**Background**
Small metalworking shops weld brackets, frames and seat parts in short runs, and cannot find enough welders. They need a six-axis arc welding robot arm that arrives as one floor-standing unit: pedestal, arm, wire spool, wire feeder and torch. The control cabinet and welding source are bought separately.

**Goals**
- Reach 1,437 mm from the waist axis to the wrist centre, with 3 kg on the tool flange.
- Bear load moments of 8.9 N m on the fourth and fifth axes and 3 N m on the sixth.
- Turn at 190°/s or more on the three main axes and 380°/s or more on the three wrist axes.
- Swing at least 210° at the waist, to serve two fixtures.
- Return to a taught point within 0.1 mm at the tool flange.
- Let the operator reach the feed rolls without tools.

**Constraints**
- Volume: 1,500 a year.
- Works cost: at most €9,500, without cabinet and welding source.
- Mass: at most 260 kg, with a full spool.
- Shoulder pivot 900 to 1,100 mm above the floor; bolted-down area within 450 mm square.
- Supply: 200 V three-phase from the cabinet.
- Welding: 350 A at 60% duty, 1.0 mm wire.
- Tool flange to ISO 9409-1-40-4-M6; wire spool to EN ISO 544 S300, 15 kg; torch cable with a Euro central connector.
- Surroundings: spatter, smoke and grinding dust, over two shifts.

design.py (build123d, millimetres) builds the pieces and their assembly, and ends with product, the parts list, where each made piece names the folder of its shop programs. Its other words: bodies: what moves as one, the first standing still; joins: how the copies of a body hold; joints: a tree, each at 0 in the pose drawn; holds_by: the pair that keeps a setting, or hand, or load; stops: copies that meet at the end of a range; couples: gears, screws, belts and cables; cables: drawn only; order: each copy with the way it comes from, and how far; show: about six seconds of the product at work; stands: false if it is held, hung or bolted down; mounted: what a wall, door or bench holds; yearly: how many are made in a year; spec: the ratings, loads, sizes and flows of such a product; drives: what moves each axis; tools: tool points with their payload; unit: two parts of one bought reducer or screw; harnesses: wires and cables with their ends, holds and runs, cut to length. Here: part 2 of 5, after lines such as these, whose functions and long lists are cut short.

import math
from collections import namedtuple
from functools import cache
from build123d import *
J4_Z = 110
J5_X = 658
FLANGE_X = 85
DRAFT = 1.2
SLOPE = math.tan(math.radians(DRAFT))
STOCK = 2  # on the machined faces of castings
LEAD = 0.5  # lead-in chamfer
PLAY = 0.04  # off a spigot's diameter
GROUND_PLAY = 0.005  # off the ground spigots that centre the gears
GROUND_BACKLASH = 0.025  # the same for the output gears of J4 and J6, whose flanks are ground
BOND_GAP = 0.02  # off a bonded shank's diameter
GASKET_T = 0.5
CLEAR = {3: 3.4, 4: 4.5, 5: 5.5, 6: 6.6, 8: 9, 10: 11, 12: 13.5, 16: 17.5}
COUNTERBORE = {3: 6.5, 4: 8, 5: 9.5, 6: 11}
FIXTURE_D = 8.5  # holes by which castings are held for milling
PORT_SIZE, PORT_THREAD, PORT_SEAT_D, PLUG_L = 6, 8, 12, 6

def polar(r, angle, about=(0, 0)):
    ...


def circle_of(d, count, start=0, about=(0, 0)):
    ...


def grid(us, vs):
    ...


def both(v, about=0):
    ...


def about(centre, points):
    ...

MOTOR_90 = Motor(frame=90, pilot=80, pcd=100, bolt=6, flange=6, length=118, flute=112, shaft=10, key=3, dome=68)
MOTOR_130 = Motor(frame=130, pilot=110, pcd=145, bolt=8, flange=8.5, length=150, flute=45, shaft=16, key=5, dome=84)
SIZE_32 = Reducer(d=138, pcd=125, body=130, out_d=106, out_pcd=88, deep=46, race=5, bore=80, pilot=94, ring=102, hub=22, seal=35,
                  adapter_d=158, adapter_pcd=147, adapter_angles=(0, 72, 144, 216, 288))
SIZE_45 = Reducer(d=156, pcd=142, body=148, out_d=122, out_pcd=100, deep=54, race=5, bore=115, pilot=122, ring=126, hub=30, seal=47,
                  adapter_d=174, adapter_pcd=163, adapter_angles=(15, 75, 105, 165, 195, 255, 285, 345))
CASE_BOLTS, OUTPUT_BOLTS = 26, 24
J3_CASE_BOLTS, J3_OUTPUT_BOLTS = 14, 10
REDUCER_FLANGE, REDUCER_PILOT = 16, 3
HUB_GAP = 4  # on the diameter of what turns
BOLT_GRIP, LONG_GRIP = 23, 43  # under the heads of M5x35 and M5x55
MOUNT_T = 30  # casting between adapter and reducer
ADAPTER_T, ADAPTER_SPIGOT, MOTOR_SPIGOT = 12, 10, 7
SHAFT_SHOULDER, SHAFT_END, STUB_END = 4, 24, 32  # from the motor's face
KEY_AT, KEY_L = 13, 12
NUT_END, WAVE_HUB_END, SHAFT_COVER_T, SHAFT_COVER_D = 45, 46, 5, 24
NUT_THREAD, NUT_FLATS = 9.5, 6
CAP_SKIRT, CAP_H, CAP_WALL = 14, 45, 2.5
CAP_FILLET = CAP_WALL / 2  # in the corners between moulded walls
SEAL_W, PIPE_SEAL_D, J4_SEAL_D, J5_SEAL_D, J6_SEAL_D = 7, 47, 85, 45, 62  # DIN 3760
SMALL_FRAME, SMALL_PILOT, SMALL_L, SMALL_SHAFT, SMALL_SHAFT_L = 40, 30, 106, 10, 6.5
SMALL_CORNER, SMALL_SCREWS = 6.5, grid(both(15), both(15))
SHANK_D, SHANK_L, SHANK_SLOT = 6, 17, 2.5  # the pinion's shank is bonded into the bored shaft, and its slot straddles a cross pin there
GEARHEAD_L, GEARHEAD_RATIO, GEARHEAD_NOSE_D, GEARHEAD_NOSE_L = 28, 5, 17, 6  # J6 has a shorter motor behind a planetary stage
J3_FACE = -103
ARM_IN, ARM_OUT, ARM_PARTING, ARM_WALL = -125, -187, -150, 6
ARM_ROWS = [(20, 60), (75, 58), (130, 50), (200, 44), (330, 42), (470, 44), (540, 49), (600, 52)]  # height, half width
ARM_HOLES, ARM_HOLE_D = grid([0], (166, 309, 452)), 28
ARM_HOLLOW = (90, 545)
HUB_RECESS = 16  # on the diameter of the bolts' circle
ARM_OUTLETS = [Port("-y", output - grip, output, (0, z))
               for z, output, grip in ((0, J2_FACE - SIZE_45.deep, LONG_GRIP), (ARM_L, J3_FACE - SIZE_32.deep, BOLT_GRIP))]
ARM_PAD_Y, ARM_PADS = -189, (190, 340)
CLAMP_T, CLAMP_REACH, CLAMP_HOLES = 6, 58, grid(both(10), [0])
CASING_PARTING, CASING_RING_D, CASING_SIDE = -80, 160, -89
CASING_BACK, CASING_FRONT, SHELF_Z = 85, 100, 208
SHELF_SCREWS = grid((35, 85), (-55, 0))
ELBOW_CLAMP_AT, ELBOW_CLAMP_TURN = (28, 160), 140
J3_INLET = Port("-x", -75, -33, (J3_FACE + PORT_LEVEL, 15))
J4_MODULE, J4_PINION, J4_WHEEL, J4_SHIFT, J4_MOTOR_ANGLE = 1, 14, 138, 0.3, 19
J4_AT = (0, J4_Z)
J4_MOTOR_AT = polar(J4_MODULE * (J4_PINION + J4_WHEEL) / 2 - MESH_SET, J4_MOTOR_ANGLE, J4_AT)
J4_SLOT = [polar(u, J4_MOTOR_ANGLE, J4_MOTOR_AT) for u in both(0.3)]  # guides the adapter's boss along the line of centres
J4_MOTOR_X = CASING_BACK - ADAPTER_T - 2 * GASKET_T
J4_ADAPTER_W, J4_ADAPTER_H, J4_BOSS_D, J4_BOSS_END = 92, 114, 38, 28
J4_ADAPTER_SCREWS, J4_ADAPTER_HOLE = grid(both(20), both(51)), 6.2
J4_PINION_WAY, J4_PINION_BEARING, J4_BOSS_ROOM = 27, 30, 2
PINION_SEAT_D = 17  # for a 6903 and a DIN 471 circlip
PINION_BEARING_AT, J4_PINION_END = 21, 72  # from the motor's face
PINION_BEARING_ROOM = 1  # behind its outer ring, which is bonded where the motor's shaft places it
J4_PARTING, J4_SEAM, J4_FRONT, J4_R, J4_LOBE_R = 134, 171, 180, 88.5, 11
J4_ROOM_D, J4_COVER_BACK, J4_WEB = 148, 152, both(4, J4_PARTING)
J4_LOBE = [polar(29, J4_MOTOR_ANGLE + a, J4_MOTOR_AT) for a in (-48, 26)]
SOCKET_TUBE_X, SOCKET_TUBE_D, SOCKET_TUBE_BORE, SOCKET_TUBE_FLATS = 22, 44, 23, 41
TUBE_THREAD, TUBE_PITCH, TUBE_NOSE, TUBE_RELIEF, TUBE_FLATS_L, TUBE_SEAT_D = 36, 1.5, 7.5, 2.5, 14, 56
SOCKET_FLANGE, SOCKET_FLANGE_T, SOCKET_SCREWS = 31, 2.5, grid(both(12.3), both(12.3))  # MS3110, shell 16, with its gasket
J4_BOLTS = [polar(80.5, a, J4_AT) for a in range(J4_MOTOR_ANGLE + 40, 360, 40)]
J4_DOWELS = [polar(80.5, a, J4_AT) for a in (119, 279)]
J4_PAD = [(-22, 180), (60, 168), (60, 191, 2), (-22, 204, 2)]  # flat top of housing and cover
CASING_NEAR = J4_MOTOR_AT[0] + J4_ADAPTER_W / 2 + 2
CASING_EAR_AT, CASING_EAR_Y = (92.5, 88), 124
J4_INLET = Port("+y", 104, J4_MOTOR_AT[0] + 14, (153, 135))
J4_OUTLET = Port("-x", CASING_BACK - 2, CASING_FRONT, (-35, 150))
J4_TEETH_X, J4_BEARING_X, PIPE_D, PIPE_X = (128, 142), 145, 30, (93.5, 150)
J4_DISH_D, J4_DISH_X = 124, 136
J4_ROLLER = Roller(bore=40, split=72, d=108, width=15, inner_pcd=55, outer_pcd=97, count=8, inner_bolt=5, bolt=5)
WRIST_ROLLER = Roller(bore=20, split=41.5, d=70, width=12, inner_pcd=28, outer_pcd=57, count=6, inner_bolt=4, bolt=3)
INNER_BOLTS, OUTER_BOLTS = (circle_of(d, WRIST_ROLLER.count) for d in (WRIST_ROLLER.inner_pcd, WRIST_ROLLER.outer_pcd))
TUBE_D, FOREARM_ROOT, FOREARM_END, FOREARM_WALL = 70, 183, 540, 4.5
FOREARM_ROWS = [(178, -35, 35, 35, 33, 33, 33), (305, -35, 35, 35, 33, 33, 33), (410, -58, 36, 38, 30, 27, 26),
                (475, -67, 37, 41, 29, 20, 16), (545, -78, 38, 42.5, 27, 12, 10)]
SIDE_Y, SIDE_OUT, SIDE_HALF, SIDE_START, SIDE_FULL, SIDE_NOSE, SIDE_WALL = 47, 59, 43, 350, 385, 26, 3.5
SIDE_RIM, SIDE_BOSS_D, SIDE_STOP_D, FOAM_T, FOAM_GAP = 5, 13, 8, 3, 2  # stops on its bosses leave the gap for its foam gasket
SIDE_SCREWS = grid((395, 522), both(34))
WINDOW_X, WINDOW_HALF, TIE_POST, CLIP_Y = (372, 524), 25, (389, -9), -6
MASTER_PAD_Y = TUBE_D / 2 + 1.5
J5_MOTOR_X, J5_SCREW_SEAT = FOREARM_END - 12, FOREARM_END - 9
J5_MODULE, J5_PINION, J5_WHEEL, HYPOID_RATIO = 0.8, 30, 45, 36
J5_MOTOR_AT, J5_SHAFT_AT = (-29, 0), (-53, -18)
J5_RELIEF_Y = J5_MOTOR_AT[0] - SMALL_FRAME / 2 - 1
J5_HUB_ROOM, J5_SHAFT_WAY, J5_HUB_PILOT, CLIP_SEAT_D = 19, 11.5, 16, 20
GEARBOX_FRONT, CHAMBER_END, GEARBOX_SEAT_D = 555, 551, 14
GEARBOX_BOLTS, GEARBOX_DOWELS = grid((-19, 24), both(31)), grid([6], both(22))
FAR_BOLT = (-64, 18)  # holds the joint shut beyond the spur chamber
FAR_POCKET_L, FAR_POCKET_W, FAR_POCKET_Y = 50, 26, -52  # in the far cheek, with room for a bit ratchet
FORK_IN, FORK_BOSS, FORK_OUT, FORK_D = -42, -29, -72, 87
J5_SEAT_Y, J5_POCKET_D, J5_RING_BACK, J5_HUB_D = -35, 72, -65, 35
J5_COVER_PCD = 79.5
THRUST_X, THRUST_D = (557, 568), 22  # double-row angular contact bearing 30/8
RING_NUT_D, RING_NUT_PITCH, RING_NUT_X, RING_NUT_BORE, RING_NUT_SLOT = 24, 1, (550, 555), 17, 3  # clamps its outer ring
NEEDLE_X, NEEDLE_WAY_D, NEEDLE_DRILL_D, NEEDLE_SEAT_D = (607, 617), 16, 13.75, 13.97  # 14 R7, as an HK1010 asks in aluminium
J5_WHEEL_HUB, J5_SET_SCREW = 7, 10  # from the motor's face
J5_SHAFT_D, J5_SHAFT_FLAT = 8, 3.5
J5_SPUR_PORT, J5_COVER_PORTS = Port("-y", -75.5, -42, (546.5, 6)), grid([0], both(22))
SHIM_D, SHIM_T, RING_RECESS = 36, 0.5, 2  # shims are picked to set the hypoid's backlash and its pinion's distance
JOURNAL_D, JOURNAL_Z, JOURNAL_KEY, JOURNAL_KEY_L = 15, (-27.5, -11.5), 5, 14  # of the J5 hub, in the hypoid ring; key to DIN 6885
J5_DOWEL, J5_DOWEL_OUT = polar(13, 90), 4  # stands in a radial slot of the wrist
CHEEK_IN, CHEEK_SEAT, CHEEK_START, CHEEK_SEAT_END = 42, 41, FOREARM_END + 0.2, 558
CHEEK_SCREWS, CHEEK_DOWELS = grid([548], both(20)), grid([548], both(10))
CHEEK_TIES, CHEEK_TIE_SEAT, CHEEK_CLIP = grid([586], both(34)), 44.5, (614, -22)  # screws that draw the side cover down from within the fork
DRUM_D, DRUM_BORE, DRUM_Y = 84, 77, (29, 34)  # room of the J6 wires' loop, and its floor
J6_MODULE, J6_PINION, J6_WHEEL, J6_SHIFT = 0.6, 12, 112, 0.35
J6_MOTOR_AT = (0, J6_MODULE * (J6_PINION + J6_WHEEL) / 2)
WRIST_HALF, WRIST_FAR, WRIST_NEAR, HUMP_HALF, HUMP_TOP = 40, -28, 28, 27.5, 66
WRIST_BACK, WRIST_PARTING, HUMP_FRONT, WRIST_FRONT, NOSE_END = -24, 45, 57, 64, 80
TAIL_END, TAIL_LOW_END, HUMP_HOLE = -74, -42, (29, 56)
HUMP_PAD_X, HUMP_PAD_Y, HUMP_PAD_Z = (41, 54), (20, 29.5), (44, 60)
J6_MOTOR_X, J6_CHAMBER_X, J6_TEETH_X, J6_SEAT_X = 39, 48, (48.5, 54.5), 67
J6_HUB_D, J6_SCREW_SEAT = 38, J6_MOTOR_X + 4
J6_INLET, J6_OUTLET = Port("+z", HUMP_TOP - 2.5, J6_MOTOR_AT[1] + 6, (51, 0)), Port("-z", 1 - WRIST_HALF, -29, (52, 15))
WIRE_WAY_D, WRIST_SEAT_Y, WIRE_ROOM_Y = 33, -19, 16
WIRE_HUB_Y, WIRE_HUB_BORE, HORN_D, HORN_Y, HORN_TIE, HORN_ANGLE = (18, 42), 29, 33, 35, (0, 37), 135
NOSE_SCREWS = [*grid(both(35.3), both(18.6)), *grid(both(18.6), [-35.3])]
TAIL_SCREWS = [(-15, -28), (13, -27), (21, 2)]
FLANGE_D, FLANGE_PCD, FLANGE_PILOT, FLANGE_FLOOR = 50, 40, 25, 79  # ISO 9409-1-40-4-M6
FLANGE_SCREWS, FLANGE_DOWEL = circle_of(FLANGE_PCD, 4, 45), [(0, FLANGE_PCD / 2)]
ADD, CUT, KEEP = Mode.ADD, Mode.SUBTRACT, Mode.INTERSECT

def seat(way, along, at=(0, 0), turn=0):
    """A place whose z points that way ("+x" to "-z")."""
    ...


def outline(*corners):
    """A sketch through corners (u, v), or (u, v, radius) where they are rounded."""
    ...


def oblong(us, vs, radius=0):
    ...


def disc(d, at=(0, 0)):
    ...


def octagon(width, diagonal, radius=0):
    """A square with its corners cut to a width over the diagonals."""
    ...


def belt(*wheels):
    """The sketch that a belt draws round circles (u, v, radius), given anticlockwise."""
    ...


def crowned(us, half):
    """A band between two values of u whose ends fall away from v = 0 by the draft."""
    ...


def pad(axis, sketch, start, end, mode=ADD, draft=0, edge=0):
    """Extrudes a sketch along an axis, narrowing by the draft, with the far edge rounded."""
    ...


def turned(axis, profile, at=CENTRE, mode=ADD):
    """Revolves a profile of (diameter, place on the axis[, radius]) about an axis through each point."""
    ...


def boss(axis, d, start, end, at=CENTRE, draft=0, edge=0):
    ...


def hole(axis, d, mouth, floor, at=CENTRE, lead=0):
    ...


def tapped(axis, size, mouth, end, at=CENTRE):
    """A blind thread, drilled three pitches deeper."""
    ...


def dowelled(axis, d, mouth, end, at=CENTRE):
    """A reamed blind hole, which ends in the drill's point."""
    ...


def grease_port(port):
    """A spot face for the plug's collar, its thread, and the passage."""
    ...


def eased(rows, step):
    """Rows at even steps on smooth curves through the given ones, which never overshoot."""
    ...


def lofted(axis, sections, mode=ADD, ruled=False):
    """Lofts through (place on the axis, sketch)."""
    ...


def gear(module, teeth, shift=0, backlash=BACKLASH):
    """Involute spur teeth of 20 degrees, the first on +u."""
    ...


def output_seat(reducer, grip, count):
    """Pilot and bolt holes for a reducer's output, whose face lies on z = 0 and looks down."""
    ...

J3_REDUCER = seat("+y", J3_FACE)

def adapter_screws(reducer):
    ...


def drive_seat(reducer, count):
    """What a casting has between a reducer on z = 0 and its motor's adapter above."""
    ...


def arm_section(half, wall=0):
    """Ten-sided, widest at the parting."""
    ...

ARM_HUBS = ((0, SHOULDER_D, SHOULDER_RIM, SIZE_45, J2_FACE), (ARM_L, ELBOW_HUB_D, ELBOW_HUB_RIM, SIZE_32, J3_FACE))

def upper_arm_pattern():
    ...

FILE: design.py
@cache
def upper_arm_core():
    with BuildPart() as core:
        lofted("z", [(z, arm_section(half, ARM_WALL)) for z, half in eased(ARM_ROWS, 45)])
        pad("z", oblong(both(100), both(100, ARM_PARTING)), *ARM_HOLLOW, KEEP)
        turned("y", [(0, ARM_PARTING), (ARM_HOLE_D + 2, ARM_PARTING), (ARM_HOLE_D - 2, ARM_IN + 25), (0, ARM_IN + 25)], ARM_HOLES)  # prints
    return core.part


def make_upper_arm():
    with BuildPart() as arm:
        add(upper_arm_pattern())
        add(upper_arm_core(), mode=CUT)
        for (z, d, rim, reducer, face), grip, count in zip(ARM_HUBS, (LONG_GRIP, BOLT_GRIP), (OUTPUT_BOLTS, J3_OUTPUT_BOLTS)):
            output = face - reducer.deep
            hole("y", d + 4, rim + 5, rim, [(0, z)])
            hole("y", reducer.d + HUB_GAP, rim, face - REDUCER_FLANGE - 3, [(0, z)], lead=LEAD)
            hole("y", reducer.body + HUB_GAP, rim, output + REDUCER_PILOT, [(0, z)])
            hole("y", reducer.out_pcd + HUB_RECESS, ARM_OUT - 5, output - grip, [(0, z)])
            with Locations(seat("+y", output, (0, z))):
                output_seat(reducer, grip, count)
        for z in ARM_PADS:
            pad("y", oblong(both(25), both(16, z)), ARM_PAD_Y, ARM_PAD_Y - 5, CUT)
            hole("y", 6, ARM_PAD_Y, ARM_OUT + ARM_WALL + 1, [(u, z) for u, _ in CLAMP_HOLES])
        hole("y", FIXTURE_D, ARM_OUT - 1, ARM_OUT + ARM_WALL + 1, ARM_HOLES)
        for port in ARM_OUTLETS:
            grease_port(port)
    return arm.part


def make_clamp_plate():
    """The harness's clips are screwed to its end."""
    with BuildPart() as plate:
        pad("z", oblong((-19, CLAMP_REACH + 11), both(11), 4), 0, CLAMP_T)
        hole("z", CLEAR[6], CLAMP_T, 0, CLAMP_HOLES)
        hole("z", 6, CLAMP_T, 0, [(CLAMP_REACH, 0)])
    return plate.part


# ======== Elbow
@cache
def elbow_casting():
    with BuildPart() as casing:
        part, side, low, near = CASING_PARTING, CASING_SIDE - STOCK, J4_Z - J4_R, CASING_NEAR
        pad("x", outline((side, low - 1, 8), (part, low - 2), (51, low + 1, 84), (80, 72, 8), (near, 74, 8), (near, 195, 8), (part, 201), (side, 200, 8)), 70, 115)
        back, front, fall = CASING_BACK - 5.5, CASING_FRONT + 5.5, (near - part) * SLOPE
        pad("z", outline((back + 0.5, side), (front - 0.5, side), (front, part), (front - fall, near), (back + fall, near), (back, part)), 0, 220, KEEP)
        pad("y", oblong(both(6.5, CASING_EAR_AT[0]), both(12, CASING_EAR_AT[1]), 3), near - 8, CASING_EAR_Y, draft=2)  # ear for a cable clip
        web = belt((0, 0, CASING_RING_D / 2 - 3), (88, 36, 10), (88, 190, 10), (25, 190, 10))
        pad("y", web, part, side, draft=3)
        pad("y", web, part, J3_FACE + MOUNT_T - 1, draft=3, edge=2)
        turned("y", [(0, J3_FACE - STOCK), (CASING_RING_D - 1.5, J3_FACE - STOCK), (CASING_RING_D, part), (CASING_RING_D - 0.6, J3_FACE + MOUNT_T + STOCK), (0, J3_FACE + MOUNT_T + STOCK)])
        shelf = oblong((14, CASING_FRONT - 1), (SHELF_Z - 20, SHELF_Z + 4), 4)  # carries the feeder
        pad("y", shelf, part, 18, draft=DRAFT)
        pad("y", shelf, part, side, draft=3)
        lofted("y", [(part, oblong((56, 90), (62, 74))), (12, oblong((84, 88), (64.5, 71.5)))], ruled=True)  # gusset
    return casing.part


def make_elbow_casing():
    with BuildPart() as casing:
        add(elbow_casting())
        pad("x", oblong(both(150), (0, 230)), CASING_FRONT, CASING_FRONT + 10, CUT)
        pad("x", oblong((J4_MOTOR_AT[0] - J4_ADAPTER_W / 2 - 2, 150), (0, 230)), CASING_BACK, CASING_BACK - 8, CUT)
        hole("x", TUBE_SEAT_D, CASING_BACK - 8, CASING_BACK, [J4_AT])
        pad("z", oblong(both(150), both(150)), SHELF_Z, SHELF_Z + 10, CUT)
        pad("y", oblong((-100, 150), (110, 230)), CASING_SIDE, CASING_SIDE - 5, CUT)
        hole("y", CASING_RING_D + 1, J3_FACE + MOUNT_T + 5, J3_FACE + MOUNT_T)
        hole("y", CASING_RING_D + 1, J3_FACE - 5, J3_FACE)
        with Locations(J3_REDUCER):
            drive_seat(SIZE_32, J3_CASE_BOLTS)
        hole("x", PIPE_SEAL_D, CASING_FRONT, CASING_FRONT - SEAL_W, [J4_AT], lead=LEAD)
        hole("x", TUBE_THREAD, CASING_FRONT, CASING_BACK, [J4_AT])
        hole("x", J4_BOSS_D, CASING_FRONT, CASING_BACK, J4_SLOT)
        adapter = about(J4_MOTOR_AT, J4_ADAPTER_SCREWS)
        tapped("x", 5, CASING_BACK, CASING_BACK + 9, adapter[:2])
        hole("x", 5, CASING_FRONT, CASING_BACK, [J4_BOLTS[0], J4_BOLTS[-1], *adapter[2:]])
        tapped("x", 5, CASING_FRONT, CASING_FRONT - 11.5, J4_BOLTS[1:-1])
        dowelled("x", 4, CASING_FRONT, CASING_FRONT - 8, J4_DOWELS)
        hole("z", 8, SHELF_Z, SHELF_Z - 22, SHELF_SCREWS[:2])
        tapped("z", 8, SHELF_Z, SHELF_Z - 17, SHELF_SCREWS[2:])
        tapped("y", 6, CASING_SIDE, CASING_SIDE + 16, [polar(u, ELBOW_CLAMP_TURN, ELBOW_CLAMP_AT) for u, _ in CLAMP_HOLES])
        tapped("y", 5, CASING_EAR_Y, CASING_EAR_Y - 10, [CASING_EAR_AT])
        grease_port(J3_INLET)
        grease_port(J4_OUTLET)
    return casing.part


def pear(less=0):
    """Round the big gear, with an angular lobe over the pinion."""
    return belt((*J4_AT, J4_R - less), *[(*corner, J4_LOBE_R - less) for corner in J4_LOBE])


def j4_chamber(more=0):
    return belt((*J4_AT, J4_ROOM_D / 2 - 2 + more), (*J4_MOTOR_AT, 17 + more))


@cache
def j4_housing_casting():
    with BuildPart() as housing:
        pad("x", pear(), J4_PARTING, J4_SEAM + STOCK, draft=DRAFT)
        pad("x", belt((*J4_AT, J4_R), (*J4_MOTOR_AT, 29)), J4_PARTING, CASING_FRONT - STOCK, draft=DRAFT)
        for face in (CASING_FRONT - STOCK, J4_SEAM + STOCK):
            pad("x", outline(*J4_PAD), J4_PARTING, face, draft=DRAFT)
        for mouth, web in zip((CASING_FRONT - STOCK, J4_SEAM + STOCK), J4_WEB):  # the web holds it for milling
            pad("x", j4_chamber(), mouth, web, CUT, draft=DRAFT, edge=2.5)
    return housing.part


def make_j4_housing():
    with BuildPart() as housing:
        add(j4_housing_casting())
        pad("x", oblong(both(150), (0, 230)), CASING_FRONT, CASING_FRONT - 5, CUT)
        pad("x", oblong(both(150), (0, 230)), J4_SEAM, J4_SEAM + 5, CUT)
        pad("x", j4_chamber(0.5), J4_SEAM, J4_WEB[0] - 4, CUT)
        hole("x", J4_ROOM_D, J4_SEAM, J4_SEAM - 24, [J4_AT], lead=LEAD)
        hole("x", J4_BOSS_D + HUB_GAP, CASING_FRONT, CASING_FRONT + J4_BOSS_ROOM, [J4_MOTOR_AT])  # clears the adapter's boss
        hole("x", CLEAR[5], J4_SEAM, CASING_FRONT, J4_BOLTS)
        tapped("x", 5, J4_SEAM, J4_SEAM - 13, J4_LOBE)
        dowelled("x", 4, CASING_FRONT, CASING_FRONT + 9, J4_DOWELS)
        grease_port(J4_INLET)
    return housing.part


@cache
def j4_cover_casting():
    with BuildPart() as cover:
        pad("x", pear(0.7), J4_SEAM - STOCK, J4_FRONT + STOCK, draft=3)
        pad("x", Pos(0, -0.7) * outline(*J4_PAD), J4_SEAM - STOCK, J4_FRONT + STOCK, draft=3)
        boss("x", J4_ROOM_D + 5, J4_SEAM - STOCK, J4_COVER_BACK - STOCK, [J4_AT], draft=2)
        turned("x", [(0, J4_COVER_BACK - STOCK), (TUBE_D + 2, J4_COVER_BACK - STOCK), (TUBE_D, J4_SEAM - STOCK, 3), (0, J4_SEAM - STOCK)], [J4_AT], CUT)
    return cover.part


def make_j4_cover():
    """Carries the forearm's bearing and its seal."""
    with BuildPart() as cover:
        add(j4_cover_casting())
        everything = oblong(both(150), (0, 230))
        pad("x", everything, J4_FRONT, J4_FRONT + 5, CUT)
        pad("x", everything, J4_COVER_BACK, J4_COVER_BACK - 5, CUT)
        pad("x", everything - disc(J4_ROOM_D - PLAY, J4_AT), J4_SEAM, J4_COVER_BACK, CUT)
        hole("x", J4_ROLLER.d, J4_COVER_BACK, J4_BEARING_X + J4_ROLLER.width, [J4_AT], lead=LEAD)
        hole("x", TUBE_D + 6, J4_FRONT, J4_BEARING_X, [J4_AT])
        hole("x", J4_SEAL_D, J4_FRONT, J4_FRONT - 8, [J4_AT], lead=LEAD)
        hole("x", CLEAR[5], J4_FRONT, J4_BEARING_X, circle_of(J4_ROLLER.outer_pcd, J4_ROLLER.count, 22.5, J4_AT) + J4_BOLTS + J4_LOBE)
    return cover.part


def make_socket_tube():
    """Screwed into the casing on sealant. It shuts the cable pipe, and encloses the back of the wrist harness's socket."""
    with BuildPart() as tube:
        d, bore, start, end, neck = SOCKET_TUBE_D, SOCKET_TUBE_BORE, SOCKET_TUBE_X, CASING_BACK + TUBE_NOSE, TUBE_THREAD - 2.3
        turned("z", [(bore + 1, start), (d - 1, start), (d, start + LEAD), (d, CASING_BACK), (neck, CASING_BACK), (neck, CASING_BACK + TUBE_RELIEF),
                     (TUBE_THREAD, CASING_BACK + TUBE_RELIEF), (TUBE_THREAD, end - LEAD), (TUBE_THREAD - 1, end), (bore + 1, end), (bore, end - LEAD), (bore, start + LEAD)])
        tapped("z", 3, start, start + 8, SOCKET_SCREWS)
        for side in (-1, 1):  # spanner flats
            pad("z", oblong((side * SOCKET_TUBE_FLATS / 2, side * d), both(d)), start, start + TUBE_FLATS_L, CUT)
    return tube.part


def j4_adapter_face():
    return oblong(both(J4_ADAPTER_W / 2), both(J4_ADAPTER_H / 2), 8)


def make_j4_adapter():
    """Drawn from the motor's face, with the pinion toward -z."""
    with BuildPart() as adapter:
        top, under = -GASKET_T, -GASKET_T - ADAPTER_T
        pad("z", j4_adapter_face(), top, under)
        d = J4_BOSS_D - 2 * PLAY
        turned("z", [(0, under), (d, under), (d, LEAD - J4_BOSS_END), (d - 2 * LEAD, -J4_BOSS_END), (0, -J4_BOSS_END)])
        hole("z", MOTOR_90.pilot, top, -MOTOR_SPIGOT - 0.5, lead=LEAD)
        hole("z", J4_PINION_WAY, top, -J4_BOSS_END)
        hole("z", J4_PINION_BEARING, -J4_BOSS_END, PINION_BEARING_ROOM - PINION_BEARING_AT, lead=LEAD)  # seat of a 6903
        hole("z", 6, top, under, circle_of(MOTOR_90.pcd, 4, 45))
        hole("z", J4_ADAPTER_HOLE, top, under, J4_ADAPTER_SCREWS)
    return adapter.part


def make_j4_adapter_gasket():
    with BuildPart() as gasket:
        pad("z", j4_adapter_face(), 0, GASKET_T)
        hole("z", J4_BOSS_D + 2, GASKET_T, 0)
        hole("z", J4_ADAPTER_HOLE, GASKET_T, 0, J4_ADAPTER_SCREWS)
    return gasket.part


def make_j4_motor_gasket():
    with BuildPart() as gasket:
        pad("z", oblong(both(MOTOR_90.frame / 2), both(MOTOR_90.frame / 2), 8), 0, GASKET_T)
        hole("z", MOTOR_90.pilot + 0.6, GASKET_T, 0)
        hole("z", CLEAR[6], GASKET_T, 0, circle_of(MOTOR_90.pcd, 4, 45))
    return gasket.part


# ======== Forearm
def forearm_section(far, near, half, top_r, bottom_r, near_r, wall=0):
    """Widest at the parting, z = 0."""
    far, near, half = far + wall, near - wall, half - wall
    lean = half * SLOPE * 1.2
    top_r, bottom_r, near_r = (max(r - wall, 2) for r in (top_r, bottom_r, near_r))
    return outline((far, 0), (far + lean, -half, bottom_r), (near - lean, -half, near_r), (near, 0), (near - lean, half, near_r), (far + lean, half, top_r))


@cache
def forearm_pattern():
    with BuildPart() as arm:
        lofted("x", [(x, forearm_section(*row)) for x, *row in eased(FOREARM_ROWS, 24)])
        stations = ((SIDE_START, SIDE_NOSE, 14), (SIDE_FULL, SIDE_HALF, 6), (FOREARM_END + 6, SIDE_HALF, 6))  # seat of the side cover
        lofted("x", [(x, forearm_section(y, SIDE_Y + 3, half, 12, 12, 2)) for x, half, y in stations], ruled=True)
        turned("y", [(0, 20), (30, 20), (22, TUBE_D / 2 + 3), (0, TUBE_D / 2 + 3.5)], [(FOREARM_ROOT + 17, 0)])  # mastering pad
        pad("y", crowned((FOREARM_ROOT - 3, FOREARM_END + 3), 60), -100, 100, KEEP)
    return arm.part


@cache
def forearm_core():
    with BuildPart() as core:
        lofted("x", [(x, forearm_section(*row, wall=FOREARM_WALL)) for x, *row in eased(FOREARM_ROWS, 24)[1:]])
        pad("y", oblong((FOREARM_ROOT + 36, J5_MOTOR_X - STOCK), both(60)), -100, SIDE_Y - 17, KEEP)
        turned("x", [(0, FOREARM_ROOT - 41), (34, FOREARM_ROOT - 40), (34, FOREARM_ROOT + 45), (0, FOREARM_ROOT + 45)])  # print at the root
        turned("z", [(0, -45), (13, -45), (9, 0), (13, 45), (0, 45)], [TIE_POST], CUT)  # leaves a post for the wires' clip
        with BuildPart():  # print through the window
            pad("y", crowned(WINDOW_X, WINDOW_HALF), 0, SIDE_Y + 35)
            pad("x", crowned((-10, SIDE_Y + 30), WINDOW_HALF + 1), *both(200, WINDOW_X[0]), KEEP)
    return core.part


def j5_motor_relief():
    return oblong((J5_MOTOR_X - 19, J5_MOTOR_X), both(29), 9.2)


def make_forearm():
    with BuildPart() as arm:
        add(forearm_pattern())
        add(forearm_core(), mode=CUT)
        everything = oblong(both(100), both(100))
        pad("x", everything, FOREARM_ROOT, FOREARM_ROOT - 10, CUT)
        pad("x", everything, FOREARM_END, FOREARM_END + 10, CUT)
        pad("y", oblong((SIDE_START - 10, FOREARM_END + 10), both(60)), SIDE_Y, SIDE_Y + 10, CUT)
        pad("y", oblong((FOREARM_ROOT, FOREARM_ROOT + 40), both(20)), MASTER_PAD_Y, SIDE_Y, CUT)
        pad("y", j5_motor_relief(), SIDE_Y, J5_RELIEF_Y, CUT)
        hole("x", J4_ROLLER.bore, FOREARM_ROOT, FOREARM_ROOT + 6, lead=LEAD)
        tapped("x", 5, FOREARM_ROOT, FOREARM_ROOT + 12, circle_of(J4_ROLLER.inner_pcd, J4_ROLLER.count, 22.5))
        tapped("y", 4, MASTER_PAD_Y, TUBE_D / 2 - 4, circle_of(11, 3, 180, (FOREARM_ROOT + 17, 0)))
        hole("x", SMALL_PILOT, FOREARM_END, J5_MOTOR_X - 1, [J5_MOTOR_AT], lead=LEAD)
        hole("x", J5_HUB_ROOM, FOREARM_END, J5_SCREW_SEAT, [J5_SHAFT_AT])
        hole("x", CLEAR[3], FOREARM_END, J5_MOTOR_X - 1, J5_MOTOR_SCREWS)
        hole("x", COUNTERBORE[3], FOREARM_END, J5_SCREW_SEAT, J5_MOTOR_SCREWS)
        tapped("x", 6, FOREARM_END, FOREARM_END - 12, [*GEARBOX_BOLTS, FAR_BOLT])
        dowelled("x", 4, FOREARM_END, FOREARM_END - 8, GEARBOX_DOWELS)
        tapped("y", 4, SIDE_Y, SIDE_Y - 8.5, SIDE_SCREWS)
        hole("y", CLIP_SEAT_D, 0, CLIP_Y, [(TIE_POST[0], 0)])
        hole("y", 3, CLIP_Y, -16, [(TIE_POST[0], 0)])
    return arm.part


J5_MOTOR_SCREWS = about(J5_MOTOR_AT, SMALL_SCREWS)


def side_outline(less=0, start=SIDE_START):
    half, end = SIDE_HALF - less, J5_X + SIDE_HALF - less
    nose = [(SIDE_FULL, half, 6), (start + less, SIDE_NOSE - less, 5), (start + less, less - SIDE_NOSE, 5), (SIDE_FULL, -half, 6)]
    return outline((end, -half, half - 1), (end, half, half - 1), *(nose if start < SIDE_FULL else [(start, half, 2), (start, -half, 2)]))


@cache
def side_cover_casting():
    with BuildPart() as cover:
        pad("y", side_outline(), SIDE_Y - STOCK, SIDE_OUT, draft=3, edge=2.5)
        pad("y", side_outline(SIDE_RIM), SIDE_Y - STOCK, SIDE_OUT - SIDE_WALL, CUT, draft=3, edge=2)
        boss("y", SIDE_BOSS_D, SIDE_OUT - SIDE_WALL + 0.5, SIDE_Y - STOCK, SIDE_SCREWS + CHEEK_TIES, draft=3)
    return cover.part


def make_side_cover():
    with BuildPart() as cover:
        add(side_cover_casting())
        pad("y", oblong((300, 720), both(60)), SIDE_Y + FOAM_GAP, SIDE_Y - 5, CUT)
        boss("y", SIDE_STOP_D, SIDE_Y + FOAM_GAP, SIDE_Y, SIDE_SCREWS + CHEEK_TIES)
        hole("y", CLEAR[4], SIDE_OUT, SIDE_Y, SIDE_SCREWS)
        hole("y", COUNTERBORE[4], SIDE_OUT, SIDE_Y + 5, SIDE_SCREWS)
        tapped("y", 3, SIDE_Y, SIDE_Y + 7, CHEEK_TIES)
    return cover.part


def make_side_gasket():
    """Closed-cell foam, stuck to the side cover's rim."""
    with BuildPart() as gasket:
        pad("z", side_outline(0.5), 0, FOAM_T)
        pad("z", side_outline(SIDE_RIM - 0.3), 0, FOAM_T, CUT)
    return gasket.part

@cache
def wire_plate_casting():
    with BuildPart() as plate:
        top, axis = SIDE_Y + STOCK, [(J5_X, 0)]
        pad("y", side_outline(0, CHEEK_START - STOCK - 0.5), top, CHEEK_IN, draft=2)
        pad("y", oblong((CHEEK_START - STOCK, CHEEK_SEAT_END), both(SIDE_HALF - 0.5), 2), CHEEK_IN, CHEEK_SEAT - STOCK, draft=2)
        boss("y", DRUM_D, CHEEK_IN, DRUM_Y[0] - STOCK, axis, draft=2, edge=3)
        turned("y", [(0, top), (DRUM_BORE, top), (DRUM_BORE - 1, DRUM_Y[1], 2), (0, DRUM_Y[1])], axis, CUT)
    return plate.part


def make_wire_plate():
    """The near cheek of the fork. The J6 motor's wires wind and unwind in its drum, which is sealed on the wrist's hub."""
    with BuildPart() as plate:
        add(wire_plate_casting())
        everything = oblong((500, 720), both(60))
        pad("y", everything, SIDE_Y, SIDE_Y + 5, CUT)
        pad("y", everything, DRUM_Y[0], DRUM_Y[0] - 5, CUT)
        pad("y", oblong((500, CHEEK_SEAT_END + 1), both(60)), CHEEK_SEAT, CHEEK_SEAT - 5, CUT)
        pad("x", oblong(both(100), both(100)), CHEEK_START, CHEEK_START - 5, CUT)
        hole("y", J5_SEAL_D, *DRUM_Y, [(J5_X, 0)], lead=LEAD)
        hole("y", CLEAR[5], CHEEK_SEAT, SIDE_Y, CHEEK_SCREWS)
        hole("y", 4, CHEEK_SEAT, SIDE_Y, CHEEK_DOWELS)
        hole("y", CLEAR[3], CHEEK_IN, SIDE_Y, CHEEK_TIES)
        hole("y", COUNTERBORE[3], CHEEK_IN, CHEEK_TIE_SEAT, CHEEK_TIES)
        hole("y", 3, CHEEK_IN, SIDE_Y, [CHEEK_CLIP])
    return plate.part


@cache
def gearbox_casting():
    with BuildPart() as box:
        far, _, half, top_r, bottom_r, _ = FOREARM_ROWS[-1][1:]
        pad("x", forearm_section(far, CHEEK_SEAT + 4.5, half, top_r, bottom_r, 2), FOREARM_END - 5, GEARBOX_FRONT + 5)
        pad("y", crowned((FOREARM_END - 3, GEARBOX_FRONT + 2), 60), -100, 100, KEEP)
        lofted("x", [(GEARBOX_FRONT - 4, forearm_section(far + 0.3, FORK_IN, half - 0.3, top_r, bottom_r, 4)),
                     (J5_X, forearm_section(FORK_OUT + 1, FORK_IN, half - 1, 14, 10, 4))], ruled=True)
        swell = ((GEARBOX_FRONT, -37), (THRUST_X[1] + 2, -37.5), (THRUST_X[1] + 10, FORK_IN - 1))  # round the thrust bearing
        lofted("x", [(x, crowned((J5_SHAFT_AT[0], y), 33)) for x, y in swell], ruled=True)
        with BuildPart():
            boss("y", FORK_D, FORK_BOSS + 4, FORK_OUT - 5, [(J5_X, 0)])
            pad("x", crowned((FORK_OUT - 3.5, FORK_BOSS + 3), FORK_D), *both(FORK_D, J5_X), KEEP)
    return box.part


def j5_chamber():
    return belt((*J5_SHAFT_AT, 20), (*J5_MOTOR_AT, 15))


def far_pocket():
    return oblong((GEARBOX_FRONT, GEARBOX_FRONT + FAR_POCKET_L), both(FAR_POCKET_W / 2, FAR_BOLT[1]), 7.2)


def make_j5_gearbox():
    with BuildPart() as box:
        add(gearbox_casting())
        axis = [(J5_X, 0)]
        pad("x", oblong(both(100), both(100)), FOREARM_END, FOREARM_END - 10, CUT)
        pad("y", oblong((500, 600), both(60)), CHEEK_SEAT, SIDE_Y + 10, CUT)
        hole("y", FORK_D + 2, FORK_BOSS + 5, FORK_BOSS, axis)
        pad("y", oblong(both(FORK_D / 2 + 2, J5_X), both(60)), FORK_OUT, FORK_OUT - 10, CUT)
        pad("x", j5_chamber(), FOREARM_END, CHAMBER_END, CUT)
        hole("y", J5_POCKET_D, FORK_OUT, J5_SEAT_Y - WRIST_ROLLER.width, axis, lead=LEAD)
        hole("y", WRIST_ROLLER.d, J5_SEAT_Y - WRIST_ROLLER.width, J5_SEAT_Y, axis, lead=LEAD)
        hole("y", J5_SEAL_D, FORK_BOSS, J5_SEAT_Y, axis, lead=LEAD)
        hole("x", RING_NUT_D, CHAMBER_END, RING_NUT_X[1] + 1.5 * RING_NUT_PITCH, [J5_SHAFT_AT])
        hole("x", RING_NUT_D - RING_NUT_PITCH, CHAMBER_END, RING_NUT_X[1] + 3.2 * RING_NUT_PITCH, [J5_SHAFT_AT])
        hole("x", THRUST_D, CHAMBER_END, THRUST_X[1] + SHIM_T, [J5_SHAFT_AT])
        mouth, end = NEEDLE_X[0] - 0.4, NEEDLE_X[1]  # the drill's cone leads the cup in, and a stepped mandrel sets its depth
        turned("x", [(0, THRUST_X[1]), (NEEDLE_WAY_D, THRUST_X[1]), (NEEDLE_WAY_D, mouth - 0.6), (NEEDLE_SEAT_D, mouth), (NEEDLE_SEAT_D, end), (0, end)], [J5_SHAFT_AT], CUT)
        hole("x", NEEDLE_DRILL_D, end, end + 0.6, [J5_SHAFT_AT])  # run-out for the reamer
        hole("x", J5_SHAFT_WAY, CHAMBER_END, J5_X - 24, [J5_SHAFT_AT])
        pad("y", far_pocket(), FAR_POCKET_Y, FORK_OUT - 10, CUT)
        hole("x", CLEAR[6], FOREARM_END, GEARBOX_FRONT + 5, [*GEARBOX_BOLTS, FAR_BOLT])
        hole("x", GEARBOX_SEAT_D, GEARBOX_FRONT + 5, FOREARM_END + 10, GEARBOX_BOLTS)
        dowelled("x", 4, FOREARM_END, FOREARM_END + 9, GEARBOX_DOWELS)
        hole("y", 3, J5_SEAT_Y, FORK_BOSS, about(axis[0], OUTER_BOLTS))
        tapped("y", 3, FORK_OUT, FORK_OUT + 7, circle_of(J5_COVER_PCD, 6, 0, axis[0]))
        tapped("y", 5, CHEEK_SEAT, CHEEK_SEAT - 11.5, CHEEK_SCREWS)
        dowelled("y", 4, CHEEK_SEAT, CHEEK_SEAT - 9, CHEEK_DOWELS)
        grease_port(J5_SPUR_PORT)
    return box.part


def make_j5_cover():
    with BuildPart() as cover:
        spigot, groove = J5_POCKET_D - PLAY, J5_POCKET_D - 2.4
        turned("z", [(0, 4), (FORK_D - 3, 4), (FORK_D - 1, 3), (FORK_D - 1, 0), (spigot, 0), (spigot, -1.5), (groove, -1.5), (groove, -3.5),
                     (spigot, -3.5), (spigot, -5), (spigot - 1, -5.5), (60, -5.5), (60, 0), (0, 0)])
        hole("z", CLEAR[3], 4, 0, circle_of(J5_COVER_PCD, 6))
        hole("z", PORT_SIZE, 4, 0, J5_COVER_PORTS)  # grease inlet and outlet
    return cover.part


# ======== Wrist
def wrist_section():
    """The hub with the motor's hump on top."""
    half, far, hump, top = WRIST_HALF, WRIST_FAR - 2.5, HUMP_HALF, HUMP_TOP
    return outline((far, -half, 14), (half, -half, 30), (half, 21, 14), (hump, 36, 4), (hump, top, 12), (far, top, 13))


def wrist_room():
    """Room for the J6 motor above, and its wires below."""
    side, low, top = SMALL_FRAME / 2 + 2.5, J6_MOTOR_AT[1] - SMALL_FRAME / 2 + 2, J6_MOTOR_AT[1] + SMALL_FRAME / 2 + 2.5
    return outline((-18, -19, 9), (WIRE_ROOM_Y, -19, 9), (WIRE_ROOM_Y, low - 7, 4), (side, low, 4), (side, top, 9), (-side, top, 9), (-side, low, 4), (-18, low - 4.5, 4))


def nose_section():
    half, cut, z = WRIST_HALF, 21, J6_MOTOR_AT[1]
    side = [(cut, -half, 4), (half, -cut, 4), (half, cut, 4), (half + cut - z - 13, z + 13, 6)]
    return outline(*side, *[(-u, v, r) for u, v, r in side[::-1]])


@cache
def wrist_casting():
    with BuildPart() as housing:
        pad("x", wrist_section(), WRIST_PARTING, WRIST_BACK - STOCK, draft=DRAFT)
        pad("x", oblong((WRIST_FAR - 2.5, HUMP_HALF), (10, HUMP_TOP), 12.5), WRIST_PARTING, HUMP_FRONT, draft=4, edge=4)
        for end in HUMP_PAD_X:  # mastering pad
            pad("x", oblong(HUMP_PAD_Y, HUMP_PAD_Z, 1.5), WRIST_PARTING, end, draft=DRAFT)
        pad("x", nose_section(), WRIST_PARTING, WRIST_FRONT + STOCK, draft=DRAFT)
        pad("x", wrist_room(), WRIST_BACK - STOCK, J6_MOTOR_X - STOCK, CUT, draft=DRAFT)
    return housing.part


def dowel_slot():
    return belt(*[(J5_DOWEL[0], z, 2.02) for z in both(0.5, J5_DOWEL[1])])


def make_wrist_housing():
    with BuildPart() as housing:
        add(wrist_casting())
        everything, motor_screws = oblong(both(100), both(100)), about(J6_MOTOR_AT, SMALL_SCREWS)
        pad("x", everything, WRIST_BACK, WRIST_BACK - 5, CUT)
        pad("x", everything, WRIST_FRONT, WRIST_FRONT + 5, CUT)
        pad("y", oblong((-50, WRIST_PARTING), both(100)), WRIST_FAR, WRIST_FAR - 10, CUT)
        pad("x", oblong(both(SMALL_FRAME / 2 + 0.8), both(SMALL_FRAME / 2 + 0.8, J6_MOTOR_AT[1]), 7.2), J6_MOTOR_X - 3, J6_MOTOR_X, CUT)
        hole("x", WRIST_ROLLER.d, WRIST_FRONT, J6_CHAMBER_X, lead=LEAD)  # gear chamber; its mouth centres the bearing
        hole("x", GEARHEAD_NOSE_D, WRIST_FRONT, J6_MOTOR_X, [J6_MOTOR_AT])  # centres the gearhead, and is bored with the chamber
        hole("x", J6_HUB_D, J6_CHAMBER_X, J6_CHAMBER_X - 4)  # clears the heads of the gear's bolts
        hole("x", CLEAR[3], J6_MOTOR_X, HUMP_FRONT, motor_screws)
        hole("x", COUNTERBORE[3], HUMP_FRONT + 1, J6_SCREW_SEAT, motor_screws)
        tapped("x", 3, WRIST_FRONT, WRIST_FRONT - 8.5, NOSE_SCREWS)
        hole("y", COUNTERBORE[3], HUMP_HALF, HUMP_HALF - 3.5, [HUMP_HOLE])  # for the mastering fixture's pin
        grease_port(J6_INLET)
        grease_port(J6_OUTLET)
        tapped("x", 4, WRIST_BACK, WRIST_BACK + 9, TAIL_SCREWS[:2])
        hole("x", 4, WRIST_BACK, WRIST_BACK + 9, TAIL_SCREWS[2:])
        hole("y", J5_HUB_PILOT, WRIST_FAR, WRIST_FAR + 4, lead=LEAD)
        hole("y", WRIST_ROLLER.inner_bolt, WRIST_FAR, WRIST_SEAT_Y, INNER_BOLTS)
        pad("y", dowel_slot(), WRIST_FAR, WRIST_FAR + J5_DOWEL_OUT + 0.5, CUT)
        hole("y", DRUM_D + HUB_GAP, WRIST_HALF + 1, WRIST_NEAR)
        hole("y", WIRE_WAY_D, WRIST_NEAR, WRIST_SEAT_Y)
    return housing.part


@cache
def wrist_tail_casting():
    with BuildPart() as tail:
        start, z = WRIST_BACK + STOCK, J6_MOTOR_AT[1]
        far, near, half = WRIST_FAR + 0.3, WRIST_NEAR - 0.3, WRIST_HALF - 1.5
        pad("x", outline((far, -half, 13), (near, -half, 18), (near, 37, 10), (far, 37, 10)), start, TAIL_LOW_END, draft=3, edge=7)
        pad("x", oblong(both(HUMP_HALF - 0.5), both(HUMP_HALF - 0.5, z), 12), start, TAIL_END, draft=DRAFT, edge=6)
        pad("x", oblong(both(SMALL_FRAME / 2 + 2.5), both(SMALL_FRAME / 2 + 2.5, z), 8), start, TAIL_END + 4, CUT, draft=DRAFT, edge=2)
        pad("x", oblong((-16, WIRE_ROOM_Y - 2), (-17, z), 8), start, TAIL_LOW_END + 5, CUT, draft=3, edge=2)
    return tail.part


def make_wrist_tail():
    with BuildPart() as tail:
        add(wrist_tail_casting())
        pad("x", oblong(both(100), both(100)), WRIST_BACK, WRIST_BACK + 5, CUT)
        hole("x", CLEAR[4], WRIST_BACK, TAIL_LOW_END, TAIL_SCREWS)
        hole("x", COUNTERBORE[4], TAIL_LOW_END - 1, WRIST_BACK - 13, TAIL_SCREWS)
    return tail.part


def make_wire_hub():
    """Turns with the wrist in the cheek's seal. The J6 wires are tied to its horn, and go down through it."""
    with BuildPart() as hub:
        (start, end), shank, bore, track = WIRE_HUB_Y, WIRE_WAY_D - PLAY, WIRE_HUB_BORE, DRUM_Y[1]
        turned("z", [(bore + 1, start), (shank - 1, start), (shank, start + LEAD), (shank, WRIST_NEAR), (J5_HUB_D, WRIST_NEAR), (J5_HUB_D, track - 1),
                     (HORN_D, HORN_Y), (HORN_D, end - LEAD), (HORN_D - 1, end), (bore + 1, end), (bore, end - LEAD), (bore, start + LEAD)])
        pad("z", oblong((-J5_HUB_D, HORN_D / 3), both(J5_HUB_D)), HORN_Y, end, CUT)
        hole("x", 3, J5_HUB_D / 2, 0, [HORN_TIE])
    return hub.part


def make_wrist_nose():
    with BuildPart() as nose:
        pad("x", nose_section(), WRIST_FRONT, NOSE_END)
        hole("x", WRIST_ROLLER.d, WRIST_FRONT, J6_SEAT_X, lead=LEAD)
        hole("x", J6_SEAL_D, NOSE_END, NOSE_END - SEAL_W, lead=LEAD)
        hole("x", FLANGE_D + 1, NOSE_END, J6_SEAT_X)
        hole("x", WRIST_ROLLER.bolt, J6_SEAT_X, NOSE_END, OUTER_BOLTS)
        hole("x", CLEAR[3], NOSE_END, WRIST_FRONT, NOSE_SCREWS)
        hole("x", COUNTERBORE[3], NOSE_END, NOSE_END - 3.5, NOSE_SCREWS)
    return nose.part


# ======== Turned pieces of the drives
def motor_adapter(motor, reducer, play):
    """Drawn from the motor's face; grooves for JIS B 2401 G rings."""
    with BuildPart() as adapter:
        spigot, groove, end = reducer.bore - play, reducer.bore - 5, -ADAPTER_T - ADAPTER_SPIGOT
        step, floor = -2.4, -MOTOR_SPIGOT - 0.5
        turned("z", [(motor.pilot + 8, 0), (reducer.adapter_d - 1, 0), (reducer.adapter_d, -LEAD), (reducer.adapter_d, -ADAPTER_T), (spigot, -ADAPTER_T),
                     (spigot, end + 7), (groove, end + 7), (groove, end + 3), (spigot, end + 3), (spigot, end + 1), (spigot - 2, end),
                     (reducer.seal + 1, end), (reducer.seal, end + LEAD), (reducer.seal, end + SEAL_W), (reducer.hub + 4, end + SEAL_W),
                     (reducer.hub + 4, floor), (motor.pilot, floor), (motor.pilot, step - LEAD), (motor.pilot + 2 * LEAD, step), (motor.pilot + 8, step)])
        hole("z", motor.bolt, 0, -ADAPTER_T, circle_of(motor.pcd, 4, 45))
        hole("z", CLEAR[5], 0, -ADAPTER_T, adapter_screws(reducer))
    return adapter.part


def make_motor_adapter():
    return motor_adapter(MOTOR_90, SIZE_32, PLAY)


def make_j2_adapter():
    return motor_adapter(MOTOR_130, SIZE_45, 2 * PLAY)


def make_draw_nut():
    with BuildPart() as nut:
        top, thread, end = -SHAFT_END, -SHAFT_END - NUT_THREAD, -NUT_END
        turned("z", [(6, top), (9.2, top), (9.8, top - 0.3), (9.8, end + LEAD), (8.8, end), (4, end), (4, thread - 2.5), (5, thread - 2.5), (5, thread), (6, thread)])
        for side in (-1, 1):  # spanner flats
            pad("z", oblong((4 * side, 6 * side), both(6)), end, end + NUT_FLATS, CUT)
    return nut.part


def make_shaft_cover():
    with BuildPart() as cover:
        turned("z", [(CLEAR[4], 0), (SHAFT_COVER_D, 0), (SHAFT_COVER_D, SHAFT_COVER_T - LEAD), (SHAFT_COVER_D - 1, SHAFT_COVER_T), (CLEAR[4], SHAFT_COVER_T)])
    return cover.part


def make_shaft_gasket():
    with BuildPart() as gasket:
        boss("z", SHAFT_COVER_D, 0, GASKET_T)
        hole("z", CLEAR[4], GASKET_T, 0)
    return gasket.part


J4_PINION_TEETH = (-J4_PINION_END, J4_MOTOR_X - J4_TEETH_X[0] + 1)


def j4_keyway():
    return oblong(both(MOTOR_90.key / 2), (-KEY_AT - KEY_L / 2 - 0.2, 0), 1.4)


def make_j4_pinion():
    """Drawn from the motor's face."""
    with BuildPart() as pinion:
        d, seat_end, clip, neck = PINION_SEAT_D, -J4_BOSS_END, -PINION_BEARING_AT, -NUT_END + 1
        turned("z", [(0, -SHAFT_SHOULDER), (d - 1, -SHAFT_SHOULDER), (d, -SHAFT_SHOULDER - LEAD), (d, clip + 1.1), (d - 0.8, clip + 1.1), (d - 0.8, clip), (d, clip),
                     (d, seat_end), (20, seat_end), (20, seat_end - 4), (15, seat_end - 6.5), (15, neck), (12, neck - 3), (12, J4_PINION_TEETH[1]), (0, J4_PINION_TEETH[1])])
        pad("z", gear(J4_MODULE, J4_PINION, J4_SHIFT, GROUND_BACKLASH), *J4_PINION_TEETH)
        hole("z", MOTOR_90.shaft, -SHAFT_SHOULDER, -WAVE_HUB_END, lead=0.3)
        hole("z", CLEAR[4], 0, -J4_PINION_END)
        pad("x", j4_keyway(), 0, d, CUT)
    return pinion.part


def make_j4_gear():
    with BuildPart() as wheel:
        pad("z", gear(J4_MODULE, J4_WHEEL, -J4_SHIFT, GROUND_BACKLASH), *J4_TEETH_X)
        spigot, end = J4_ROLLER.bore - GROUND_PLAY, J4_BEARING_X + 5
        turned("z", [(0, J4_TEETH_X[1]), (TUBE_D, J4_TEETH_X[1]), (TUBE_D, J4_BEARING_X), (spigot, J4_BEARING_X), (spigot, end - LEAD), (spigot - 1, end), (0, end)])
        turned("z", [(0, J4_TEETH_X[0]), (J4_DISH_D, J4_TEETH_X[0]), (J4_DISH_D, J4_DISH_X - 2), (J4_DISH_D - 4, J4_DISH_X), (0, J4_DISH_X)], mode=CUT)
        hole("z", PIPE_D, J4_DISH_X, end, lead=LEAD)
        hole("z", CLEAR[5], J4_DISH_X, J4_BEARING_X, circle_of(J4_ROLLER.inner_pcd, J4_ROLLER.count, 22.5))
    return wheel.part


def make_j4_spindle():
    with BuildPart() as spindle:
        spigot, start, end = J4_ROLLER.bore - PLAY, J4_BEARING_X + J4_ROLLER.width, FOREARM_ROOT
        turned("z", [(PIPE_D, start - 6), (spigot - 1, start - 6), (spigot, start - 5.5), (spigot, start), (TUBE_D - 2, start), (TUBE_D, start + 1),
                     (TUBE_D, end), (spigot, end), (spigot, end + 4.5), (spigot - 1, end + 5), (PIPE_D + 2, end + 5), (PIPE_D, end + 4)])
        hole("z", CLEAR[5], start, end, circle_of(J4_ROLLER.inner_pcd, J4_ROLLER.count, 22.5))
    return spindle.part


def make_cable_pipe():
    with BuildPart() as pipe:
        (start, end), d = PIPE_X, PIPE_D - PLAY
        turned("z", [(26, start), (d - 1, start), (d, start + LEAD), (d, end - LEAD), (d - 1, end), (26, end), (24, end - 1), (24, start + 1)])
    return pipe.part


J5_TEETH, J5_PINION_TEETH = (13, 21), (13, 22)  # from the motor's seat, and from its face


def pinion_shank():
    """Drawn from the wrist motor's face."""
    d, end = SHANK_D - BOND_GAP, SMALL_SHAFT_L - SHANK_L
    turned("z", [(0, end), (d - 2 * LEAD, end), (d, end + LEAD), (d, SMALL_SHAFT_L), (0, SMALL_SHAFT_L)])
    pad("z", oblong(both(d), both(SHANK_SLOT / 2)), end, end + SHANK_SLOT, CUT)


def make_j5_pinion():
    with BuildPart() as pinion:
        pinion_shank()
        boss("z", SMALL_SHAFT + 2, SMALL_SHAFT_L, J5_PINION_TEETH[0])
        pad("z", gear(J5_MODULE, J5_PINION), *J5_PINION_TEETH)
    return pinion.part


def make_j5_wheel():
    """The shaft's nut clamps it against the bearing; a set screw on a flat clocks it."""
    with BuildPart() as wheel:
        nose = THRUST_X[0] - J5_MOTOR_X
        pad("z", gear(J5_MODULE, J5_WHEEL), *J5_TEETH)
        turned("z", [(0, J5_WHEEL_HUB), (16, J5_WHEEL_HUB), (16, J5_TEETH[0] - LEAD), (17, J5_TEETH[0]), (0, J5_TEETH[0])])
        boss("z", 11.5, J5_TEETH[1], nose)
        hole("z", J5_SHAFT_D, nose, J5_WHEEL_HUB, lead=0.3)  # its edge stays square under the nut
        hole("x", 3, 9, 0, [(0, J5_SET_SCREW)])
    return wheel.part


def make_ring_nut():
    """Clamps the outer ring of the hypoid pinion's bearing against its shim."""
    with BuildPart() as nut:
        (start, end), d, nose, bore = RING_NUT_X, RING_NUT_D, THRUST_D - 0.4, RING_NUT_BORE
        turned("z", [(bore, start), (d, start), (d, end - LEAD), (d - 1, end), (nose, end), (nose, THRUST_X[0]), (bore, THRUST_X[0])])
        pad("z", oblong(both(d), both(RING_NUT_SLOT / 2)), start, start + RING_NUT_SLOT / 2, CUT)
    return nut.part


def make_wrist_motor_gasket():
    with BuildPart() as gasket:
        pad("z", small_frame(), 0, GASKET_T)
        hole("z", SMALL_PILOT + 0.4, GASKET_T, 0)
        hole("z", CLEAR[3], GASKET_T, 0, SMALL_SCREWS)
    return gasket.part


def make_j5_shim():
    with BuildPart() as shim:
        boss("z", SHIM_D, 0, SHIM_T)
        hole("z", WRIST_ROLLER.bore + 0.4, 0, SHIM_T)
        hole("z", CLEAR[WRIST_ROLLER.inner_bolt], 0, SHIM_T, INNER_BOLTS)
    return shim.part


def journal_key_face(width=JOURNAL_KEY):
    return belt(*[(0, z, width / 2) for z in both((JOURNAL_KEY_L - width) / 2, sum(JOURNAL_Z) / 2)])


def make_j5_hub():
    """Centres bearing, hypoid ring and wrist on one axis. The ring slides on its key."""
    with BuildPart() as hub:
        (end, shoulder), length = JOURNAL_Z, WRIST_FAR - J5_SEAT_Y
        journal, big, small = JOURNAL_D - 2 * GROUND_PLAY, WRIST_ROLLER.bore - 2 * GROUND_PLAY, J5_HUB_PILOT - PLAY
        turned("z", [(0, end), (journal - 1, end), (journal, end + LEAD), (journal, shoulder), (big - 1, shoulder), (big, shoulder + LEAD), (big, 0),
                     (J5_HUB_D - 1, 0), (J5_HUB_D, LEAD), (J5_HUB_D, length), (small, length), (small, length + 2.5), (small - 1, length + 3), (0, length + 3)])
        hole("z", CLEAR[WRIST_ROLLER.inner_bolt], 0, length, INNER_BOLTS)
        hole("z", 4, 0, length, [J5_DOWEL])
        pad("y", journal_key_face(JOURNAL_KEY - 0.02), JOURNAL_D / 2 - 0.6 * JOURNAL_KEY, JOURNAL_D, CUT)  # keyway P9
    return hub.part


J6_PINION_TEETH = (SMALL_SHAFT_L, J6_TEETH_X[1] - J6_MOTOR_X + GASKET_T)


def make_j6_pinion():
    """Its teeth begin at the end of the gearhead's shaft."""
    with BuildPart() as pinion:
        pinion_shank()
        pad("z", gear(J6_MODULE, J6_PINION, J6_SHIFT, GROUND_BACKLASH), *J6_PINION_TEETH)
    return pinion.part


def make_j6_gear():
    with BuildPart() as wheel:
        face, spigot = J6_SEAT_X - WRIST_ROLLER.width, WRIST_ROLLER.bore - GROUND_PLAY
        pad("z", gear(J6_MODULE, J6_WHEEL, -J6_SHIFT, GROUND_BACKLASH), *J6_TEETH_X)
        turned("z", [(0, J6_TEETH_X[1]), (J6_HUB_D, J6_TEETH_X[1]), (J6_HUB_D, face), (spigot, face), (spigot, face + 4.5), (spigot - 1, face + 5), (0, face + 5)])
        hole("z", CLEAR[WRIST_ROLLER.inner_bolt], J6_TEETH_X[0], face, INNER_BOLTS)
    return wheel.part


def make_tool_flange():
    """Face to ISO 9409-1-40-4-M6."""
    with BuildPart() as flange:
        spigot, start, back = WRIST_ROLLER.bore - PLAY, J6_SEAT_X - 5, J6_SEAT_X + 1
        turned("z", [(0, start), (spigot - 1, start), (spigot, start + LEAD), (spigot, J6_SEAT_X), (J6_HUB_D, J6_SEAT_X), (J6_HUB_D, back),
                     (FLANGE_D - 2, back), (FLANGE_D, back + 1), (FLANGE_D, FLANGE_X - 1), (FLANGE_D - 2, FLANGE_X), (0, FLANGE_X)])
        hole("z", FLANGE_PILOT, FLANGE_X, FLANGE_FLOOR, lead=LEAD)
        tapped("z", WRIST_ROLLER.inner_bolt, J6_SEAT_X, J6_SEAT_X + 8.2, INNER_BOLTS)
        tapped("z", 6, FLANGE_X, FLANGE_X - 10.5, FLANGE_SCREWS)
        dowelled("z", 6, FLANGE_X, FLANGE_X - 7, FLANGE_DOWEL)
    return flange.part


# ======== Encoder caps
def cap_screws(motor):
    return circle_of(motor.dome + 10, 4)


def encoder_cap(motor, wall=0):
    """The cap's outside, or with a wall the room under it."""
    with BuildPart() as cap:
        pad("z", octagon(motor.frame - 2 * wall, motor.frame - 2 - 2 * wall, 5 - wall), 0, CAP_SKIRT - wall, draft=2, edge=3.5 - wall)
        pad("z", octagon(motor.dome - 2 * wall, motor.dome - 2 * wall, 9 - wall), CAP_SKIRT - wall, CAP_H - wall, draft=4, edge=4 - wall)
        shoulder = cap.faces().filter_by(Axis.Z).sort_by(Axis.Z)[1]
        fillet(shoulder.inner_wires()[0].edges(), CAP_FILLET + wall)
        if wall:  # screw bosses
            r = cap_screws(motor)[0][0]
            for turn in range(0, 360, 90):
                pad("z", Rot(0, 0, turn) * (belt((r, 0, 3.4), (r + 4.5, 0, 3.4)) if motor is MOTOR_90 else disc(7, (r, 0))), CAP_SKIRT, 0, CUT, draft=DRAFT)
        else:  # ribs that guard the screws
            reach = min(motor.frame / 2 - 4, motor.dome / 2 + 12)
            for turn, v in grid(range(0, 360, 90), both(6)):
                lofted("z", [(CAP_SKIRT - 1, Rot(0, 0, turn) * oblong((motor.dome / 2 - 1.5, reach), both(1, v))),
                             (CAP_H - 8, Rot(0, 0, turn) * oblong((motor.dome / 2 - 3, motor.dome / 2), both(0.65, v)))], ruled=True)
    return cap.part


def hollow_cap(motor):
    with BuildPart() as cap:
        add(encoder_cap(motor))
        add(encoder_cap(motor, CAP_WALL), mode=CUT)
        turned("z", [(0, 0), (3.3, 0), (3.6, CAP_SKIRT), (0, CAP_SKIRT)], cap_screws(motor), CUT)
    return cap.part


def make_encoder_cap():
    return hollow_cap(MOTOR_90)


def make_j2_encoder_cap():
    return hollow_cap(MOTOR_130)
